# Double-rod air cylinder, size 32, stroke 125 mm

**Who needs it and why**
- Builders of assembly and packing machines. They drive one load from each end of a single cylinder and want equal force both ways.
- The machine guides the loads and guards the rod ends.

**Targets**
- Stroke 125 mm, +2/-0.
- At least 300 N each way at 6 bar after friction, including the start from either end.
- Stops 10 kg moving at 500 mm/s without a knock. Each end is set from outside with a hand key.
- Works at up to 10 bar; holds 15 bar without yielding.
- -10 to 60 °C, on air filtered to 40 microns, with no oil.
- At most 1.2 kg.

**Must fit (ISO 15552, size 32)**
- 219 mm between mounting faces; body within 50 mm square.
- Each face: four M6 threads, reaching 16 mm deep, on a 32.5 mm square; round register 30 d11.
- Each rod end: M10 x 1.25, 22 mm from shoulder to tip. The shoulder stands 26 mm from the mounting face when drawn in.
- G1/8 ports on one side, 13 mm behind each mounting face and 5.5 mm right of centre, seen facing that end.
- Customers' magnetic switches on the two neighbouring sides. They need a T-slot 6.4 mm wide with a 5.2 mm mouth.

**Making and selling**
- 20,000 a year across all strokes. No dedicated tooling for a single stroke.
- Works cost at most €25.
- We make pneumatic components and assemble by hand at benches. Leaky metal parts have to go out for sealing.
- Ports and rod threads arrive clean and undamaged.

---

## Force from a standing start

With a rod on both sides, the air pushes on the bore less the rod. The M10 rod thread needs a shoulder, so I take 12 mm bar. A 25 mm bore leaves 378 mm², or 227 N at 6 bar before friction, which is too little. A 32 mm bore leaves 691 mm²: 415 N at 6 bar and 691 N at 10 bar. I allow 10% for friction, about 41.5 N, which leaves 373 N in mid-stroke.

The start from an end is harder, because whatever stops the piston also covers part of its face. That case shapes the stop below.

## Spending 219 mm

The stroke takes 125.4 mm, of which 0.4 mm covers errors in the lengths of the parts. The rest goes to two covers of 27.5 mm, a 22.6 mm piston and 8 mm at each end for spigot and buffer. The barrel is therefore 164 mm long. The rod seal and most of the rod bush sit in a nose 19 mm long ahead of each mounting face, so they take only 2.5 mm of each cover's body length.

## Corners that hold the cover and the mount

A plain tube with four tie rods would work, but the switches would need clamped brackets and each stroke its own rods. I choose an extruded barrel with four corner lobes and a T-slot on two sides. One die serves every stroke, and only the saw length changes.

The 2.25 mm wall sees 1.5 x 32 / (2 x 2.25) = 11 MPa at proof pressure. The section holds about 93 cm³ of metal: 0.25 kg in aluminium 6063-T6, but 0.73 kg in steel, which would break the mass limit.

The lobes lie where the mounting threads must be, so one screw does both jobs. Its M6 end enters the barrel and its head is tapped M6 for the customer. At 5 N m it clamps with 5 / (0.2 x 0.006) = 4.2 kN. Proof pressure asks only 1,037 / 4 = 259 N of it.

The port is close by. An 11 mm hole for the full head would leave 0.4 mm of metal beside the port thread. The head therefore seats above the port, and only a 7.8 mm sleeve passes in an 8.2 mm hole, leaving 1.8 mm.

## One piston, two rods

A single long rod with snap rings would carry the load, but ring clearance would let the piston shift at each reversal. Instead, a stud rod screws through the piston into a socket rod and clamps the piston between their shoulders. At 12 N m the M8 thread pulls 7.5 kN. Each rod bears on 54 mm², so the aluminium 6061-T6 piston sees 139 MPa, about half its yield. Long 12 mm seats in the piston line the rods up, and an O-ring in the stud rod closes the leak path.

## Stopping 10 kg in 27 mm

The load brings 0.5 x 10 x 0.5² = 1.25 J. A 3 mm elastic bumper would need 417 N on average for that alone, on top of the thrust, and could not be adjusted. I use trapped air.

A 16 mm boss on each side of the piston enters a floating lip seal about 27 mm before the end. Trapped air then leaves through a 1.5 mm bypass and past a needle. Stopping the load against the thrust at 6 bar takes 415 + 1.25 / 0.027 = 461 N. Over the 603 mm² round the boss, that is about 7.6 bar on average. At 10 bar it takes 691 + 46 = 737 N, or about 12.2 bar. On reversal the seal lifts off its wall and lets supply air past.

The needle has a 0.5 mm pitch and 1.5 mm of lift, so three turns take it from shut to wide open. A snap ring keeps it from being unscrewed under pressure.

## Leaving the stop again

A flat buffer ring would cover about 404 mm² of the piston face and leave only 172 N at 6 bar. I put ten small pads on the buffer. Their tips cover 108 mm², so air reaches 583 mm² and pushes with 350 N. After friction that is 309 N. The same TPU moulding carries the band that seals the barrel end, which saves a separate O-ring.

## Dry air and outside switches

Without oil in the air, the rod runs in PTFE-lined bronze bushes and the bore is greased at assembly. The bushes are 226 mm apart between centres. Pressed in, they close to 12.02 mm over an 11.97 mm rod. An acetal ring guides the piston, so metal stays off the bore. A ring magnet lies beneath it, 3.8 mm from the floor of the switch slots. Aluminium and acetal let its field through.

Seals, guide ring, magnet, bushes, snap rings and rod nuts are catalogue parts, and their grooves follow catalogue sizes.

## Where the €25 goes

Milled from bar, each cover would start as 47 x 47 x 53 mm, or 0.32 kg of aluminium. At 40,000 a year I die-cast it in A380 instead, with one die for both ends. Casting asks for draft, side flutes and pockets that keep the metal thin. The fits are then turned, and the port side is cast 0.8 mm proud and milled flat.

The barrel is honed and hard anodised. The rods are bought ground and chromed, so only their ends are machined. Piston and needle are turned. The 160,000 screws a year are cold headed. Buffer gaskets, port plugs and thread caps are injection moulded.

## From bench to box

Each cover gets its bush, seals and gasket, then its needle and snap ring. The piston gets its magnet, guide ring and seal, and the rods are screwed together through it with thread locker. The piston slides into the greased bore. The covers go on over a guide sleeve, ports in line, and their screws are tightened crosswise with thread locker. The locker keeps a cover screw in place when a customer undoes a mounting screw. Each cylinder is tested for leaks, starting pressure and cushioning before nuts, caps and plugs go on.

## Against the brief

**Stroke:** met by calculation, to be measured on the first cylinders. The nominal is 125.4 mm, as an even 125 mm would leave no room for a short barrel or a thick buffer. I hold the barrel's length to ±0.1 mm, the piston and each spigot to ±0.05 mm and each buffer to ±0.07 mm, together ±0.39 mm. The shortest stroke is then 125.01 mm. Flattening the 0.6 mm pads at both ends would add 1.2 mm, so the longest is 126.99 mm.

**Force:** met in mid-stroke by calculation, with 373 N against 300 N. Off the stops it is not yet shown: the margin of 309 N is thin and rests on 10% friction, so it is to be tested. The 350 N there leaves room for 50 N of friction; if the start takes more, the pads must be made smaller.

**Soft stop:** to be tested with 10 kg at 500 mm/s, at 6 and at 10 bar. The peak of the trapped air is to be measured too, as it lies above the 12.2 bar average and may pass 15 bar. If it does, the cover must be proved at that peak before release. The outside adjustment is met, with a 3 mm key.

**Pressure:** barrel and screws have ample margin at 15 bar: 11 MPa against a yield of at least 170 MPa, and 259 N a screw against 4.2 kN of clamp. The cover is to be proof tested. Its thin walls under pressure are 1.8 mm beside the port thread, 1.6 mm by the gasket groove and 1.4 mm between needle bore and pocket. The fixed port and screw positions set the first. Porous castings must go out for sealing, a cost I accept for the cast cover.

**Temperature and dry air:** materials are chosen for them; to be tested. Dust of 40 microns passes the needle as drawn, which is 1 mm open and leaves a gap of 0.25 mm.

**Mass:** about 1.0 kg estimated, against 1.2 kg; to be weighed.

**Fit:** met. The faces are 219 mm apart and the body is 47 mm square. A wide-open needle makes it 47.4 mm and the shipping plugs 49 mm. The rod shoulders, ports, registers and switch slots are as asked. The M6 threads reach past 16 mm, but the first 4 mm is recess and key socket, so a screw 16 mm deep engages 12 mm.

**Volume and tooling:** met; no die or mould belongs to one stroke.

**Cost:** not costed, so the €25 is open. Parts, bench time and the sealing of porous castings have to be priced before release. The cast cover used at both ends, the shared screw and the combined buffer and gasket serve it.

**Protection:** to be tested in transport. The plugs and caps are there against dust and knocks and do not seal pressure.

The rod is free to turn and takes little side load, which suits guided loads. With both ports vented, only seal friction holds it.

design.py (build123d, millimetres) builds the pieces and their assembly, and ends with product, the parts list, where each made piece names the folder of its shop programs. Its other words: bodies: what moves as one, the first standing still; joins: how the copies of a body hold; joints: a tree, each at 0 in the pose drawn; holds_by: the pair that keeps a setting, or hand, or load; loose: taken away before the rest moves; flexible: thin and springy; stops: copies that meet at the end of a range; order: each copy with the way it comes from, and how far; show: about six seconds of the product at work; yearly: how many are made in a year; spec: the ratings, loads, sizes and flows of such a product.

FILE: design.py
"""Through-rod pneumatic cylinder, ISO 15552, with an adjustable air cushion at each end."""
from math import degrees, pi, radians, sqrt, tan

from build123d import *


bore, rated_stroke, rod_d = 32, 125, 12
stroke = rated_stroke + 0.4  # so that a short barrel or a thick buffer still leaves the rated stroke
edge, lead_slope = 0.3, tan(radians(30))  # broken edges, and the slope of the lead-ins that seals pass
drill_slope, carbide_slope = tan(radians(31)), tan(radians(20))  # height of a 118 and a 140 degree drill point for each mm of radius

# Barrel: z = 0 is its middle
barrel_l = rated_stroke + 39
tube_d, lobe_w, lobe_fillet = 36.5, 10, 1
screw_square, screw_d, screw_pitch, screw_core = 32.5, 6, 1, 5  # ISO 15552: four M6
channel_d, barrel_core_l, barrel_tap_l = 4.5, 20, 18  # extruded screw channels, drilled true and tapped
lead_l = 1  # lead-in for the seals
slot_w, slot_mouth, slot_wall, slot_top, slot_lip, lip_r = 6.4, 5.2, 1.3, 22.5, 1.2, 0.5  # sensor T-slot

# Cover: z = 0 bears on the barrel, the nose points to +z, the port side is +y
cover_w, cover_l, cover_r, draft_angle = 47, 27.5, 7, 1
port_face, port_stock = cover_w / 2, 0.8  # the port side is cast proud and milled flat
flute_w, boss_r = 19.5, 5.5
flutes, hub_d, flute_r, flute_draft = 3, 32, 1.1, 1.2
core_rib, core_top, core_draft, core_corner, core_r = 2, 21.3, 2.2, 1.25, 0.6  # cast pockets that thin the port side
core_w, core_beside, core_over = 8.75, 14, 5.5  # from the mounting face: their width, and depths beside and over the port
under_w, under_start, core_under = 10, 33.3, 7  # from the barrel face, outside the spigot
register_d, register_l = 29.87, 4.5  # ISO 15552 register, 30 d11
undercut_d, undercut_l = 29.4, 1.5  # at its root, so that a sharp-edged flange seats
step_d, step_l, nose_d, nose_l, nose_edge = 28.5, 8.5, 27, 19, 0.8
step_root, step_groove = nose_d - 0.8, 1
nose_end = cover_l + nose_l
seat_d, seat_z, clear_d = 11, 21.5, 8.2  # cover screw's seat; only its slim sleeve passes the port
spigot_d, spigot_land, spigot_l, neck_d = bore - 0.08, 3, 6.5, 30  # 0.05 of play in the anodised bore
bead_root, bead_groove, bead_h = 29.2, 2.2, 0.4  # buffer gasket's groove
mouth_d, mouth_l, cushion_d, cushion_groove = 20.4, 1.2, 22.6, 5.8  # cushion seal's groove
cushion_wall = mouth_l + cushion_groove - spigot_l
pocket_d, pocket_z = 17.6, 25  # close round the piston's boss, so that the wall backs the cushion seal
bush_d, bush_l, bush_wall, rod_clear = 14, 12, 0.99, 12.6  # H7 seat of an ISO 3547 bush, which closes to 12.02 in it
bush_free = bush_d + 0.04  # its outside before it is pressed in
gland_d, gland_z, gland_l, gland_mouth = 20, 38.5, 6.5, 16.2  # rod seal's groove, whose outer wall backs its heel
mouth_lead = 0.5  # lead-in at both seals' mouths

# Port and needle bore: depths count from the port side, and each tap goes its lead past the full thread
port_x, port_z = 5.5, cover_l - 13
port_d, port_pitch, port_l = 9.73, 0.907, 8.5  # G1/8, ISO 228
port_tap_l, port_core, port_core_l, passage_d, passage_l = 11, 8.8, 12.5, 5.5, 21
needle_x, needle_z, recess_d, recess_mouth = -6, 7.5, 8, 8.5
recess_l, needle_bore, needle_bore_l, needle_mouth = 4.2, 7, 8, 7.4
retainer_d, retainer_wire, retainer_gap = 8.8, 0.8, 4  # DIN 7993 B snap ring for an 8 bore, as it lies in its groove
retainer_land, retainer_groove = 1, 0.9  # the metal over that groove, and its width; it is cut square
needle_thread, needle_pitch, needle_tap_l, needle_core_l = 5, 0.5, 13.2, 14
needle_core = needle_thread - needle_pitch
orifice_d, orifice_l = 2, 19
orifice_deep = needle_core_l + (needle_core - orifice_d) / 2 * carbide_slope
bypass_x, bypass_y, bypass_d, bypass_l = -5, 10.4, 1.5, 12.8  # its length counts from the spigot's end
inlet_d, inlet_l = 3, 7.5  # its inlet, a notch in the rim of the cushion seal's groove

# Needle: z = 0 is the top of its flange, whose chamfer wedges the snap ring into its groove when it is wide open
knob_d, knob_l, key_af, key_mouth = 6, 2, 3.05, 4.2  # takes a 3 mm hexagon key
key_l, key_hole_d, key_hole_l = 2.5, 3, 3
needle_lift, needle_open = 1.5, 1  # its whole lift, and the lift as set
flange_d, flange_l, collar_d, collar_l = recess_d - 0.1, 0.8, needle_bore - 0.1, 4.6
ring_bore, ring_cord, ring_root, ring_groove, ring_z = 5, 1, 5.4, 1.3, -3.4
needle_relief_d, needle_relief_l, needle_thread_end = 4.2, 1.1, 8.9
tip_d, tip_in = 1.5, 1  # the cone's tip, and how far it passes the seat when shut
retainer_deep = retainer_land + retainer_wire / 2
flange_wide = retainer_deep + retainer_wire / sqrt(2) - (retainer_d - retainer_wire - flange_d) / 2 - edge
flange_shut = flange_wide + needle_lift
needle_l = orifice_deep - flange_shut + tip_in
cone_d = tip_d + (orifice_d - tip_d) * (needle_l - needle_thread_end) / tip_in

# Cover screw: z = 0 is the face under its head; tightened to 5 N m, which lays 120 MPa on the casting
head_d, head_l, head_r = 10.6, 5.5, 0.2
sleeve_d, sleeve_l, shank_plain, shank_l = 7.8, 16.5, 19.5, seat_z + 15
sleeve_end = sleeve_l + (sleeve_d - screw_d) / 2 / lead_slope
socket_af, socket_l = 6.1, 3.5  # takes a 6 mm hexagon key
mount_l, mount_core_l = 18, 19.5  # ISO 15552 mounting hole, full thread from the socket's floor to 16 deep

# Buffer gasket, in the cover's coordinates
buffer_t, buffer_bore, buffer_d = 1.5, 21, 31.2
skirt_d, bead_l, seal_band = 32.6, 1.6, 1
pads, pad_circle, pad_d, pad_h = 10, 25.6, 4, 0.6
buffer_face = spigot_l + buffer_t
bead_back = -spigot_land - bead_groove

# Piston: z = 0 is its middle
piston_d, piston_l, piston_hole = 31.5, barrel_l - stroke - 2 * buffer_face, 8.2
boss_d, boss_l, boss_tip, boss_lead, seat_lead = 16, 32, 14, 1.5, 0.8
seal_root, seal_groove, seal_z = 24, 3.25, -7.75
band_root, band_w, magnet_root, magnet_w, ring_gap = 29, 8, 21, 4, 1.5
piston_grooves = [(seal_root, seal_groove, seal_z), (band_root, band_w, 0), (magnet_root, magnet_w, 0)]

# Rods: z = 0 bears on the piston; screwed together with 12 N m, which lays 140 MPa on it
rod_bar = rod_d - 0.03  # piston rod bar 12 f7, bought ground, hard chromed and polished
rod_stand = 26  # ISO 15552: the shoulder stands this far from the mounting face when drawn in
rod_l = stroke + buffer_face + cover_l + rod_stand
thread_d, thread_pitch, thread_l, thread_lead = 10, 1.25, 22, 0.9  # ISO 15552 rod thread
relief_d, relief_l = 8.2, 2.5
flats_af, flats_l, rod_edge, rod_lead = 10, 5, 0.5, 1
butt_edge, stud_relief_d, stud_relief_l = 0.15, 7.4, 2  # they leave the piston the widest face to bear on
stud_d, stud_pitch, stud_core, stud_thread_l = 8, 1.25, 6.8, 16
stud_l, stud_tap_l, stud_core_l = piston_l + 12, 15, 18
rod_ring_bore, rod_ring_cord, rod_ring_root, rod_ring_groove, rod_ring_z = 9.5, 1.5, 9.6, 2.1, 4
nut_af, nut_h = 17, 6

# Shipping protectors
plug_flange, plug_t, plug_hole = 12, 2, 5.5
plug_l, plug_grip, plug_tip, plug_floor = 6.5, port_core + 0.3, port_core - 0.3, 1.5  # a taper that wedges on the thread's crests
cap_d, cap_l, cap_r = 12, 16.5, 2
cap_t, cap_bore, cap_taper = 1, thread_d + 0.05, 0.3
cap_flats, cap_grip, cap_draft = 3, thread_d - 0.5, 0.55

# Cushion
cushion_l, cushion_seal_l = 27, 5.2  # the travel that it brakes, and its seal's length
cushion_float = cushion_groove - cushion_seal_l

port_plane = Plane((port_x, port_face, port_z), x_dir=(1, 0, 0), z_dir=(0, 1, 0))
needle_plane = Plane((needle_x, port_face, needle_z), x_dir=(1, 0, 0), z_dir=(0, 1, 0))
screw_places = [(x * screw_square / 2, y * screw_square / 2) for x, y in ((1, 1), (-1, 1), (-1, -1), (1, -1))]
ON, UNDER = (Align.CENTER, Align.CENTER, Align.MIN), (Align.CENTER, Align.CENTER, Align.MAX)
OUTWARD = (Align.MIN, Align.CENTER)


def turned(*corners):
    """A section of (diameter, z) corners, revolved about z."""
    with BuildPart() as body:
        with BuildSketch(Plane.XZ):
            Polygon(*[(d / 2, z) for d, z in corners], align=None)
        revolve(axis=Axis.Z)
    return body.part


def groove(root, width, z):
    """The room of an outside groove whose middle lies at z."""
    return turned((root, z - width / 2), (2 * bore, z - width / 2), (2 * bore, z + width / 2), (root, z + width / 2))


def drilled(d, depth, slope=drill_slope):
    """The room that a twist drill leaves below z = 0."""
    return turned((0, 0), (d, 0), (d, -depth), (0, -depth - d / 2 * slope))


def lead_in(d, mouth):
    """The room of the cone that leads from the diameter mouth, at z = 0, into a bore d below it."""
    return turned((0, 0), (mouth, 0), (d, (d - mouth) / 2 / lead_slope), (0, (d - mouth) / 2 / lead_slope))


def end_rim(body, end):
    """The outer edge of the top (-1) or bottom (0) face."""
    return body.faces().sort_by(Axis.Z)[end].outer_wire().edges()


def barrel_section(inside=bore):
    with BuildSketch() as section:
        Circle(tube_d / 2)
        for angle in (45, -45):
            SlotCenterToCenter(screw_square * sqrt(2), lobe_w, rotation=angle)
        Rectangle(2 * slot_top, slot_w + 2 * slot_wall)
        fillet([v for v in section.vertices() if abs(Vector(v).length - tube_d / 2) < 0.01], lobe_fillet)
        with PolarLocations(tube_d / 2, 2):
            Rectangle(slot_top - slot_lip - tube_d / 2, slot_w, align=OUTWARD, mode=Mode.SUBTRACT)
            Rectangle(slot_top, slot_mouth, align=OUTWARD, mode=Mode.SUBTRACT)
        fillet([v for v in section.vertices() if abs(abs(v.X) - slot_top) < 0.01], lip_r)
        Circle(inside / 2, mode=Mode.SUBTRACT)
        with Locations(screw_places):
            Circle(channel_d / 2, mode=Mode.SUBTRACT)
    return section.sketch


def make_barrel():
    with BuildPart() as barrel:
        extrude(barrel_section(), barrel_l / 2, both=True)
        with Locations(Plane.XY.offset(barrel_l / 2), Plane.YX.offset(barrel_l / 2)):
            Cone(bore / 2, bore / 2 + lead_l * lead_slope, lead_l, align=UNDER, mode=Mode.SUBTRACT)
            with Locations(screw_places):
                Cylinder(screw_d / 2, barrel_tap_l, align=UNDER, mode=Mode.SUBTRACT)
                add(drilled(screw_core, barrel_core_l, carbide_slope), mode=Mode.SUBTRACT)
    return barrel.part


def cast_pocket(x, width, start, reach, depth, corner, angle):
    """The drafted room of a pocket or flute from the diameter start out to y = reach, with its mouth at z = 0 and its floor at z = depth."""
    with BuildPart() as pocket:
        with BuildSketch() as mouth:
            with Locations((x, 0)):
                Rectangle(width, reach, align=(Align.CENTER, Align.MIN))
            Circle(start / 2, mode=Mode.SUBTRACT)
            fillet(mouth.vertices(), corner)
        extrude(amount=depth)
        draft(pocket.faces().filter_by(Plane.XY, reverse=True), Plane(origin=(0, 0, 0), z_dir=(0, 0, depth)), angle)
    return pocket.part


def port_side_pocket(side, width, start, depth):
    pocket = cast_pocket(side * (core_rib + width) / 2, width, start, core_top, depth, core_corner, core_draft)
    return pocket.fillet(core_r, end_rim(pocket, -1 if depth > 0 else 0))


def cover_block(stock=0):
    """The fluted block as the die forms it, with stock on both end faces."""
    with BuildPart() as block:
        with BuildSketch(Plane.XY.offset(-stock)), Locations((0, port_stock / 2)):
            RectangleRounded(cover_w, cover_w + port_stock, cover_r)
        extrude(amount=cover_l + 2 * stock)
        draft(block.faces().filter_by(Plane.XY, reverse=True), Plane.XY, draft_angle)
        with Locations((0, 0, cover_l + 1)), PolarLocations(0, flutes, start_angle=90, angular_range=90 * flutes):
            add(cast_pocket(0, flute_w, hub_d, cover_w, -cover_l - 3, flute_r, flute_draft), mode=Mode.SUBTRACT)
        upright = [e for e in block.edges(Select.LAST) if e.length > cover_l - 1]
        fillet([e for e in upright if max(abs(e.center().X), abs(e.center().Y)) > cover_w / 2 - 1], boss_r)
        with Locations((0, 0, cover_l + stock)):
            for side, depth in ((-1, core_beside), (1, core_over)):
                add(port_side_pocket(side, core_w, hub_d, -depth - stock), mode=Mode.SUBTRACT)
        with Locations((0, 0, -stock)):
            add(port_side_pocket(1, under_w, under_start, core_under + stock), mode=Mode.SUBTRACT)
    return block.part


# (diameter, z) from each free end to the block
nose_profile = [(nose_d - 2 * nose_edge, nose_end), (nose_d, nose_end - nose_edge), (nose_d, cover_l + step_l),
                (step_d, cover_l + step_l), (register_d, cover_l + register_l), (register_d, cover_l)]
spigot_profile = [(neck_d - 2 * bead_h, -spigot_l), (neck_d, bead_h - spigot_l), (neck_d, -spigot_land),
                  (spigot_d, -spigot_land), (spigot_d, 0)]
bore_profile = [(mouth_d + 2 * mouth_lead * lead_slope, -spigot_l), (mouth_d, mouth_lead - spigot_l), (mouth_d, cushion_wall),
                (pocket_d, cushion_wall), (pocket_d, pocket_z), (bush_d + 2 * edge, pocket_z), (bush_d, pocket_z + 2 * edge),
                (bush_d, pocket_z + bush_l), (rod_clear, pocket_z + bush_l), (rod_clear, gland_z)]
gland_profile = [(gland_mouth + 2 * mouth_lead * lead_slope, nose_end), (gland_mouth, nose_end - mouth_lead), (gland_mouth, gland_z)]


def make_cover():
    with BuildPart() as cover:
        add(cover_block())
        split(bisect_by=port_plane, keep=Keep.BOTTOM)
        add(turned((0, nose_end), *nose_profile, (0, cover_l)))
        add(groove(undercut_d, undercut_l, cover_l + undercut_l / 2), mode=Mode.SUBTRACT)
        add(groove(step_root, step_groove, cover_l + step_l + step_groove / 2), mode=Mode.SUBTRACT)
        add(turned((0, -spigot_l), *spigot_profile, (0, 0)))
        add(groove(bead_root, bead_groove, bead_back + bead_groove / 2), mode=Mode.SUBTRACT)
        # cushion pocket and bush seat, with a seal groove at each end
        add(turned((0, -spigot_l), *bore_profile, (0, gland_z)), mode=Mode.SUBTRACT)
        with Locations((0, 0, cushion_wall)):
            Cylinder(cushion_d / 2, cushion_groove, align=UNDER, mode=Mode.SUBTRACT)
        with Locations((0, 0, gland_z)):
            Cylinder(gland_d / 2, gland_l, align=ON, mode=Mode.SUBTRACT)
        add(turned((0, nose_end), *gland_profile, (0, gland_z)), mode=Mode.SUBTRACT)
        with Locations(Plane.XY.offset(cover_l)), Locations(screw_places):
            CounterBoreHole(clear_d / 2, seat_d / 2, cover_l - seat_z)
        # port, and its passage into the pocket
        with Locations(port_plane):
            Cylinder(port_d / 2, port_tap_l, align=UNDER, mode=Mode.SUBTRACT)
            add([drilled(port_core, port_core_l), drilled(passage_d, passage_l)], mode=Mode.SUBTRACT)
        # needle bore, whose seat opens into the pocket, and the bypass that feeds it from the barrel
        with Locations(needle_plane):
            for d, depth in ((recess_d, recess_l), (needle_bore, needle_bore_l), (needle_thread, needle_tap_l)):
                Cylinder(d / 2, depth, align=UNDER, mode=Mode.SUBTRACT)
            add([drilled(needle_core, needle_core_l, carbide_slope), drilled(orifice_d, orifice_l)], mode=Mode.SUBTRACT)
            add([lead_in(recess_d, recess_mouth), Pos(Z=-recess_l) * lead_in(needle_bore, needle_mouth)], mode=Mode.SUBTRACT)
            with Locations((0, 0, -retainer_land)):
                Cylinder(retainer_d / 2, retainer_groove, align=UNDER, mode=Mode.SUBTRACT)
        with Locations(Location((bypass_x, bypass_y, -spigot_l), (180, 0, 0))):
            Cylinder(inlet_d / 2, inlet_l, align=UNDER, mode=Mode.SUBTRACT)
            add(drilled(bypass_d, bypass_l), mode=Mode.SUBTRACT)
    return cover.part


def make_cover_screw():
    with BuildPart() as screw:
        Cylinder(head_d / 2, head_l, align=ON)
        add(turned((0, 0), (sleeve_d, 0), (sleeve_d, -sleeve_l), (screw_d, -sleeve_end), (screw_d, -shank_l), (0, -shank_l)))
        fillet(screw.edges().filter_by_position(Axis.Z, 0, 0).sort_by(SortBy.RADIUS)[0], head_r)
        chamfer(end_rim(screw, -1), edge)
        chamfer(end_rim(screw, 0), 2 * edge)
        with BuildSketch(Plane.XY.offset(head_l)):
            RegularPolygon(socket_af / 2, 6, major_radius=False)
        extrude(amount=-socket_l, mode=Mode.SUBTRACT)
        with Locations((0, 0, head_l)):
            Hole(screw_d / 2, mount_l)
            add(drilled(screw_core, mount_core_l), mode=Mode.SUBTRACT)
    return screw.part


butt_profile = [(rod_bar - 2 * butt_edge, 0), (rod_bar, butt_edge)]
shoulder_profile = [(rod_bar - 2 * rod_edge, rod_l), (rod_bar, rod_l - rod_lead)]


def rod_half():
    """The chromed shank with the rod thread and four spanner flats, which run out in ramps that lift the seal's lip."""
    ramp_l = (rod_d - flats_af) / 2 / lead_slope
    with BuildPart() as flat:
        with BuildSketch(Plane.XZ), Locations((0, rod_l)):
            Polygon((flats_af / 2, 0), (flats_af / 2, -flats_l), (rod_d / 2, -flats_l - ramp_l), (rod_d / 2, 0), align=None)
        extrude(amount=rod_d / 2, both=True)
    with BuildPart() as rod:
        add(turned((0, 0), *butt_profile, *reversed(shoulder_profile), (0, rod_l)))
        with PolarLocations(0, 4):
            add(flat.part, mode=Mode.SUBTRACT)
        with Locations((0, 0, rod_l)):
            Cylinder(relief_d / 2, relief_l, align=ON)
        with Locations((0, 0, rod_l + relief_l)):
            Cylinder(thread_d / 2, thread_l - relief_l, align=ON)
        chamfer(end_rim(rod, -1), thread_lead)
    return rod.part


def make_stud_rod():
    with BuildPart() as rod:
        add(rod_half())
        Cylinder(stud_d / 2, stud_l, align=UNDER)
        chamfer(end_rim(rod, 0), thread_lead)
        add(groove(stud_relief_d, stud_relief_l, -stud_relief_l / 2), mode=Mode.SUBTRACT)
        add(groove(rod_ring_root, rod_ring_groove, rod_ring_z), mode=Mode.SUBTRACT)
    return rod.part


def make_socket_rod():
    with BuildPart() as rod:
        add(rod_half())
        with Locations(Plane.YX):
            Hole(stud_d / 2, stud_tap_l)
            add(drilled(stud_core, stud_core_l), mode=Mode.SUBTRACT)
    return rod.part


piston_face, boss_end = piston_l / 2, piston_l / 2 + boss_l
boss_profile = [(boss_tip, boss_end), (boss_d, boss_end - boss_lead), (boss_d, piston_face),
                (piston_d - 2 * edge, piston_face), (piston_d, piston_face - edge)]
rod_seat_profile = [(rod_d + 2 * edge, boss_end), (rod_d, boss_end - seat_lead), (rod_d, piston_face), (piston_hole, piston_face)]


def make_piston():
    with BuildPart() as piston:
        add(turned(*boss_profile, (piston_d, 0), (piston_hole, 0), *reversed(rod_seat_profile)))
        mirror(about=Plane.XY)
        for root, width, z in piston_grooves:
            add(groove(root, width, z), mode=Mode.SUBTRACT)
    return piston.part


needle_profile = [(tip_d, -needle_l), (cone_d, -needle_thread_end),
                  (needle_relief_d, -needle_thread_end), (needle_thread, (needle_thread - needle_relief_d) / 2 - needle_thread_end),
                  (needle_thread, -collar_l), (collar_d, -collar_l), (collar_d, -flange_l),
                  (flange_d, -flange_l), (flange_d, -edge), (flange_d - 2 * edge, 0)]


def make_needle():
    with BuildPart() as needle:
        add(turned((0, -needle_l), *needle_profile, (0, 0)))
        Cylinder(knob_d / 2, knob_l, align=ON)
        add(groove(ring_root, ring_groove, ring_z), mode=Mode.SUBTRACT)
        add(groove(needle_relief_d, needle_relief_l, -collar_l - needle_relief_l / 2), mode=Mode.SUBTRACT)
        with Locations((0, 0, knob_l)):
            add(drilled(key_hole_d, key_hole_l), mode=Mode.SUBTRACT)
            Cone(0, key_mouth / 2, key_mouth / 2, align=UNDER, mode=Mode.SUBTRACT)
        with BuildSketch(Plane.XY.offset(knob_l)):
            RegularPolygon(key_af / 2, 6, major_radius=False)
        extrude(amount=-key_l, mode=Mode.SUBTRACT)
    return needle.part


def make_buffer_gasket():
    """The piston lands on its pads, between which air reaches the whole face; the band round its bead seals the barrel."""
    web, bead_end = pad_h - buffer_face, bead_back + bead_l
    with BuildPart() as gasket:
        add(turned((buffer_bore, web), (buffer_d, web), (skirt_d, bead_end - seal_band), (skirt_d, bead_end), (bead_root, bead_end),
                   (bead_root, bead_back + bead_h), (neck_d, bead_back), (neck_d, -spigot_l), (buffer_bore, -spigot_l)))
        with Locations((0, 0, web)), PolarLocations(pad_circle / 2, pads):
            Cone(pad_d / 2 - pad_h / 4, pad_d / 2, pad_h, align=UNDER)
    return gasket.part


def make_port_plug():
    """z = 0 lies on the port face."""
    with BuildPart() as plug:
        Cone(plug_flange / 2, plug_flange / 2 - 0.05, plug_t, align=ON)
        fillet(end_rim(plug, -1), plug_t / 4)
        Cone(plug_tip / 2, plug_grip / 2, plug_l, align=UNDER)
        fillet(plug.edges().filter_by_position(Axis.Z, 0, 0).sort_by(SortBy.RADIUS)[0], edge)
        with BuildSketch(Plane.XY.offset(plug_t)):
            Circle(plug_hole / 2)
        extrude(amount=plug_floor - plug_l - plug_t, taper=draft_angle, mode=Mode.SUBTRACT)
        fillet(plug.edges(Select.LAST).sort_by(Axis.Z)[0], plug_floor / 2)
    return plug.part


def make_thread_cap():
    """z = 0 lies on the rod's tip. Three flats in its bore ride on the thread's crests and spring the thin wall out of round."""
    with BuildPart() as room:
        add(turned((0, 0), (cap_bore - 2 * thread_lead, 0), (cap_bore, -thread_lead), (cap_bore + cap_taper, cap_t - cap_l), (0, cap_t - cap_l)))
        with BuildSketch():
            RegularPolygon(cap_grip / 2, cap_flats, major_radius=False)
        extrude(amount=cap_t - cap_l, taper=-cap_draft, mode=Mode.INTERSECT)
    with BuildPart() as cap:
        with Locations((0, 0, cap_t)):
            Cone(cap_d / 2, (cap_d - cap_taper) / 2, cap_l, align=UNDER)
        fillet(end_rim(cap, -1), cap_r)
        add(room.part, mode=Mode.SUBTRACT)
    return cap.part


# Bought parts; seals are drawn at their free sizes

def make_rod_nut():
    with BuildPart() as nut:
        with BuildSketch():
            RegularPolygon(nut_af / 2, 6, major_radius=False)
        extrude(amount=nut_h)
        add(turned((thread_d, 0), (nut_af - 0.5, 0), (nut_af + 3, 1), (nut_af + 3, nut_h - 1), (nut_af - 0.5, nut_h), (thread_d, nut_h)),
            mode=Mode.INTERSECT)
    return nut.part


def make_rod_bush():
    with BuildPart() as bush:
        Cylinder(bush_free / 2, bush_l, align=ON)
        Hole(bush_free / 2 - bush_wall)
    return bush.part


def make_needle_retainer():
    middle = (retainer_d - retainer_wire) / 2
    with BuildPart() as ring:
        with BuildSketch(Plane.XZ), Locations((middle, 0)):
            Circle(retainer_wire / 2)
        revolve(axis=Axis.Z, revolution_arc=360 - degrees(retainer_gap / middle))
    return ring.part


def make_rod_seal():
    """A U-cup that opens toward the air, with a wiper lip outside."""
    return turned((11.4, 0.8), (13.4, 0.3), (15, 3), (17, 3), (18.6, 0.3), (20.6, 0.8), (gland_d, 3.5), (gland_d, gland_l),
                  (16, gland_l), (13, 7.9), (11.6, 7.9), (12.6, 5.8), (12.6, 3.5))


def make_cushion_seal():
    """z = 0 is the flat face that shuts on the groove's wall; the other way, air passes its rim and notches."""
    with BuildPart() as seal:
        add(turned((17, 0), (22, 0), (22, -cushion_seal_l), (19, -cushion_seal_l), (18.6, -2.2), (17, -4.8), (15.6, -4.5), (17, -1.5)))
        with PolarLocations(10.3, 6), Locations((0, 0, -cushion_seal_l)):
            Box(2, 3, 2, mode=Mode.SUBTRACT)
    return seal.part


def make_piston_seal():
    with BuildPart() as seal:
        with BuildSketch(Plane.XZ), Locations((seal_root / 2, 0)):
            RectangleRounded(4.5, 2.7, 1.2, align=OUTWARD)
        revolve(axis=Axis.Z)
    return seal.part


def split_ring(outer, inner, width):
    with BuildPart() as ring:
        with BuildSketch():
            Circle(outer / 2)
            Circle(inner / 2, mode=Mode.SUBTRACT)
            Rectangle(outer, ring_gap, align=OUTWARD, mode=Mode.SUBTRACT)
        extrude(amount=width / 2, both=True)
    return ring.part


def make_wear_ring():
    return split_ring(bore - 0.1, band_root, band_w - 0.1)


def make_magnet_ring():
    return split_ring(band_root - 0.1, magnet_root, magnet_w - 0.1)


def make_o_ring(inside, cord):
    return Torus((inside + cord) / 2, cord / 2)


# Places: the cylinder lies along y with its ports up, and the rod is out at the +y end
axis_z, piston_y, ways = cover_w / 2, stroke / 2, (1, -1)


def facing(way, y):
    return Plane((0, y, axis_z), x_dir=(-way, 0, 0), z_dir=(0, way, 0)).location


at_piston = facing(1, piston_y)
at_covers = [facing(way, way * barrel_l / 2) for way in ways]
at_rods = [facing(way, piston_y + way * piston_face) for way in ways]
at_ports = [at * port_plane.location for at in at_covers]
at_recesses = [at * needle_plane.location for at in at_covers]
at_needles = [at * Pos(Z=needle_open - flange_shut) for at in at_recesses]

if __name__ == "__main__":
    cover, screw, gasket, needle, retainer = make_cover(), make_cover_screw(), make_buffer_gasket(), make_needle(), make_needle_retainer()
    bush, rod_seal, cushion_seal, needle_ring = make_rod_bush(), make_rod_seal(), make_cushion_seal(), make_o_ring(ring_bore, ring_cord)
    nut, cap, plug = make_rod_nut(), make_thread_cap(), make_port_plug()
    assembly = Compound(children=[
        facing(1, 0) * make_barrel(),  # Barrel-1
        *[at * cover for at in at_covers],  # Cover
        *[at * Pos(x, y, seat_z) * screw for at in at_covers for x, y in screw_places],  # Cover screw
        *[at * gasket for at in at_covers],  # Buffer gasket
        *[at * Pos(Z=pocket_z) * bush for at in at_covers],  # Rod bush
        *[at * Pos(Z=gland_z) * rod_seal for at in at_covers],  # Rod seal
        *[at * Pos(Z=cushion_wall) * cushion_seal for at in at_covers],  # Cushion seal
        *[at * needle for at in at_needles],  # Needle
        *[at * Pos(Z=ring_z) * needle_ring for at in at_needles],  # Needle O-ring
        *[at * Pos(Z=-retainer_deep) * retainer for at in at_recesses],  # Needle retainer
        *[at * plug for at in at_ports],  # Port plug
        at_piston * make_piston(),  # Piston-1
        at_piston * Pos(Z=seal_z) * make_piston_seal(),  # Piston seal-1
        at_piston * Rot(Z=90) * make_wear_ring(),  # Wear ring-1
        at_piston * Rot(Z=-90) * make_magnet_ring(),  # Magnet ring-1
        at_rods[0] * make_stud_rod(),  # Stud rod-1
        at_rods[1] * make_socket_rod(),  # Socket rod-1
        at_rods[0] * Pos(Z=rod_ring_z) * make_o_ring(rod_ring_bore, rod_ring_cord),  # Rod O-ring-1
        *[at * Pos(Z=rod_l) * nut for at in at_rods],  # Rod nut
        *[at * Pos(Z=rod_l + thread_l) * cap for at in at_rods],  # Thread cap
    ])

ends, ahead, behind, up = (1, 2), [0, 1, 0], [0, -1, 0], [0, 0, 1]
outward = {1: ahead, 2: behind}
rated_bar, usual_bar = 10, 6
piston_area = pi / 4 * (bore**2 - rod_d**2)


def thread(male, d, pitch, start, end):
    return {"male": male, "d": d, "pitch": pitch, "from": list(start), "to": list(end)}


def below(plane, *depths):
    return [plane.origin - plane.z_dir * depth for depth in depths]


def on_cover(n, point):
    return list((at_covers[n - 1] * Pos(point)).position)


def cover_group(n):
    inside = outward[3 - n]
    return {"group": f"cover {n}", "steps": [
        {"put": [f"Cover-{n}"]},
        {"put": [f"Rod bush-{n}"], "from": inside, "travel": 50},
        {"put": [f"Rod seal-{n}"], "from": outward[n], "travel": 15},
        {"put": [f"Cushion seal-{n}"], "from": inside, "travel": 15},
        {"put": [f"Buffer gasket-{n}"], "from": inside, "travel": 15},
        {"group": f"needle {n}", "steps": [{"put": [f"Needle-{n}"]}, {"put": [f"Needle O-ring-{n}"], "from": up, "travel": 10}]},
        {"put": [f"@needle {n}"], "from": up, "travel": 20},
        {"put": [f"Needle retainer-{n}"], "from": up, "travel": 10}]}


rod_thread = thread(True, thread_d, thread_pitch, (0, 0, rod_l + relief_l), (0, 0, rod_l + thread_l))
needle_shut, needle_wide = (360 * (lift - needle_open) / needle_pitch for lift in (0, needle_lift))
blue, amber = "#5a7fe8 plastic", "#d8c890 plastic"

product = {
    "name": "Through-rod pneumatic cylinder 32 x 125",
    "yearly": 20000,
    "pieces": {
        "Barrel": {"folder": "barrel", "material": "aluminium 6063-T6", "finish": "aluminium", "threads": [
            thread(False, screw_d, screw_pitch, (x, y, way * barrel_l / 2), (x, y, way * (barrel_l / 2 - barrel_tap_l)))
            for x, y in screw_places for way in ways]},
        "Cover": {"folder": "cover", "material": "aluminium A380", "finish": "#b9b9bc paint", "threads": [
            thread(False, port_d, port_pitch, *below(port_plane, 0, port_l)),
            thread(False, needle_thread, needle_pitch, *below(needle_plane, needle_bore_l, needle_tap_l))]},
        "Cover screw": {"folder": "cover_screw", "material": "bolt steel 23MnB4", "finish": "zinc steel", "threads": [
            thread(True, screw_d, screw_pitch, (0, 0, -shank_l), (0, 0, -shank_plain)),
            thread(False, screw_d, screw_pitch, (0, 0, head_l - socket_l), (0, 0, head_l - mount_l))]},
        "Piston": {"folder": "piston", "material": "aluminium 6061-T6", "finish": "aluminium"},
        "Stud rod": {"folder": "stud_rod", "material": "steel C45", "finish": "chrome", "threads": [
            rod_thread, thread(True, stud_d, stud_pitch, (0, 0, -stud_l), (0, 0, stud_thread_l - stud_l))]},
        "Socket rod": {"folder": "socket_rod", "material": "steel C45", "finish": "chrome", "threads": [
            rod_thread, thread(False, stud_d, stud_pitch, (0, 0, 0), (0, 0, stud_tap_l))]},
        "Needle": {"folder": "needle", "material": "brass C360", "finish": "nickel", "threads": [
            thread(True, needle_thread, needle_pitch, (0, 0, -collar_l - needle_relief_l), (0, 0, -needle_thread_end))]},
        "Buffer gasket": {"folder": "buffer_gasket", "material": "TPU", "finish": amber},
        "Port plug": {"folder": "port_plug", "material": "LDPE", "finish": blue},
        "Thread cap": {"folder": "thread_cap", "material": "LDPE", "finish": blue},
        "Rod nut": {"bought": "thin hexagon nut M10x1.25, 17 x 6, JIS B 1181", "material": "steel", "finish": "zinc steel", "grams": 8,
                    "threads": [thread(False, thread_d, thread_pitch, (0, 0, 0), (0, 0, nut_h))]},
        "Needle retainer": {"bought": "round wire snap ring for an 8 mm bore, DIN 7993 B 8", "material": "spring steel",
                            "finish": "blackened steel", "grams": 0.1, "flexible": True},
        "Rod bush": {"bought": "wrapped bush 12 x 14 x 12, PTFE-lined bronze, ISO 3547", "material": "phosphor bronze",
                     "finish": "bronze", "grams": 4},  # the rod runs on its PTFE lining
        "Rod seal": {"bought": "pneumatic rod lip seal with wiper 12 x 20 x 8, TPU", "material": "TPU", "finish": "#30343c plastic", "grams": 1},
        "Cushion seal": {"bought": "cushioning lip seal 16 x 22 x 5.2, TPU", "material": "TPU", "finish": amber, "grams": 1},
        "Piston seal": {"bought": "two-way pneumatic piston seal 32 x 24 x 3.25, NBR", "material": "rubber NBR", "finish": "black rubber", "grams": 1},
        "Wear ring": {"bought": "split piston guide ring 32 x 29 x 8, acetal", "material": "acetal (POM)", "finish": "white plastic", "grams": 2,
                      "flexible": True},
        "Magnet ring": {"bought": "split flexible ring magnet 29 x 21 x 4, TPE-bonded ferrite", "material": "TPE",
                        "finish": "#4a3a32 plastic", "grams": 4},  # mostly ferrite powder by weight
        "Rod O-ring": {"bought": f"ORING {rod_ring_bore}x{rod_ring_cord}", "material": "rubber NBR"},
        "Needle O-ring": {"bought": f"ORING {ring_bore}x{ring_cord}", "material": "rubber NBR"},
    },
    "bodies": {
        "frame": ["Barrel-1"],
        "rod": ["Piston-1", "Piston seal-1", "Wear ring-1", "Magnet ring-1", "Stud rod-1", "Socket rod-1", "Rod O-ring-1",
                "Rod nut-1", "Rod nut-2", "Thread cap-1", "Thread cap-2"],  # as shipped; in use the caps come off and the nuts are set
        **{f"needle {n}": [f"Needle-{n}", f"Needle O-ring-{n}"] for n in ends},
        **{f"cushion seal {n}": [f"Cushion seal-{n}"] for n in ends},
        **{f"plug {n}": [f"Port plug-{n}"] for n in ends},
    },
    "joins": [
        *[[f"{piece}-{n}", f"Cover-{n}", how] for n in ends
          for piece, how in (("Rod bush", "press"), ("Needle retainer", "snap"), ("Rod seal", "snap"), ("Buffer gasket", "snap"))],
        ["Thread cap-1", "Stud rod-1", "press"],
        ["Thread cap-2", "Socket rod-1", "press"],
        ["Stud rod-1", "Socket rod-1", "glue"],  # screwed tight with a thread locker that a spanner undoes
        *[[f"Cover screw-{n}", "Barrel-1", "glue"] for n in range(1, 9)],  # the same thread locker
    ],
    "joints": [
        {"name": "rod", "type": "turn-slide", "on": "frame", "moves": "rod", "at": list(at_piston.position), "axis": behind,
         "range": {"slide": [0, stroke]}, "holds_by": "load"},  # with both ports vented only the seals' friction holds it
        *[{"name": f"throttle {n}", "type": "screw", "on": "frame", "moves": f"needle {n}", "at": list(at_needles[n - 1].position), "axis": up,
           "pitch": needle_pitch, "range": [needle_shut, needle_wide], "holds_by": [f"Needle O-ring-{n}", f"Cover-{n}"]} for n in ends],
        *[{"name": f"float {n}", "type": "slide", "on": "frame", "moves": f"cushion seal {n}", "at": on_cover(n, (0, 0, cushion_wall)),
           "axis": outward[3 - n], "range": [0, cushion_float], "holds_by": "load"} for n in ends],  # it is also free to turn
        *[{"name": f"unplug {n}", "type": "slide", "on": "frame", "moves": f"plug {n}", "at": list(at_ports[n - 1].position), "axis": up,
           "range": [0, 20], "loose": True} for n in ends],  # a plug wedges on the crests of a thread that is drawn at its major diameter
    ],
    "stops": [
        {"joint": "rod.slide", "at": 0, "between": ["Piston-1", "Buffer gasket-1"]},
        {"joint": "rod.slide", "at": stroke, "between": ["Piston-1", "Buffer gasket-2"]},
        *[{"joint": f"throttle {n}", "at": at, "between": [f"Needle-{n}", f"{piece}-{n}"]}
          for n in ends for at, piece in ((needle_shut, "Cover"), (needle_wide, "Needle retainer"))],
        *[{"joint": f"float {n}", "at": at, "between": [f"Cushion seal-{n}", f"Cover-{n}"]} for n in ends for at in (0, cushion_float)],
    ],
    "order": [  # seals and split rings are stretched, spread or folded into their grooves
        {"put": ["Barrel-1"]},
        {"group": "piston", "steps": [
            {"put": ["Piston-1"]},
            {"put": ["Magnet ring-1"], "from": ahead, "travel": 50},
            {"put": ["Wear ring-1"], "from": ahead, "travel": 50},
            {"put": ["Piston seal-1"], "from": behind, "travel": 50},
            {"group": "stud rod", "steps": [{"put": ["Stud rod-1"]}, {"put": ["Rod O-ring-1"], "from": behind, "travel": 45}]},
            {"put": ["@stud rod"], "from": ahead, "travel": 75},
            {"put": ["Socket rod-1"], "from": behind, "travel": 40}]},
        {"put": ["@piston"], "from": ahead, "travel": 250},
        cover_group(1),
        {"put": ["@cover 1"], "from": ahead, "travel": 220},
        {"put": [f"Cover screw-{n}" for n in (1, 2, 3, 4)], "from": ahead, "travel": 50},
        cover_group(2),
        {"put": ["@cover 2"], "from": behind, "travel": 95},
        {"put": [f"Cover screw-{n}" for n in (5, 6, 7, 8)], "from": behind, "travel": 50},
        *[{"put": [f"{piece}-{n}"], "from": outward[n], "travel": 30} for piece in ("Rod nut", "Thread cap") for n in ends],
        {"put": ["Port plug-1", "Port plug-2"], "from": up, "travel": 10},
    ],
    "show": [
        {"move": {"unplug 1": 20, "unplug 2": 20}, "seconds": 0.7},
        {"move": {"throttle 1": -360, "throttle 2": -360}, "seconds": 0.7},
        {"move": {"rod.slide": stroke - cushion_l, "float 1": cushion_float}, "seconds": 1.1},
        {"move": {"rod.slide": stroke}, "seconds": 1},
        {"move": {"rod.slide": cushion_l, "float 1": 0, "float 2": cushion_float}, "seconds": 1.1},
        {"move": {"rod.slide": 0}, "seconds": 1},
    ],
    "spec": {
        "size": [cover_w, piston_l + 2 * (rod_l + thread_l + cap_t), cover_w + plug_t],
        "grams": 1000,
        "mates": [*[[f"Cover-{n}", face] for n in ends for face in ("ISO cylinder front 32", "G1/8 port")],
                  ["Stud rod-1", "rod thread M10x1.25"], ["Socket rod-1", "rod thread M10x1.25"]],
        "work": [{"drive": "rod.slide", "by": "fluid", "out": "rod.slide", "travel": stroke,
                  "newtons": round(0.9 * piston_area * usual_bar / 10), "rated": round(piston_area * usual_bar / 10)}],
        "loads": [{"in": "Barrel-1", "bar": rated_bar}, {"joint": "rod.slide", "newtons": round(piston_area * rated_bar / 10)}],
        "flows": [{"of": "air", "bar": rated_bar, "bore": 4, "in": on_cover(n, below(port_plane, port_l)[0]),
                   "out": on_cover(n, (0, -bore / 2 + 3, -20)), "open": {"rod.slide": stroke / 2}} for n in ends],
    },
}
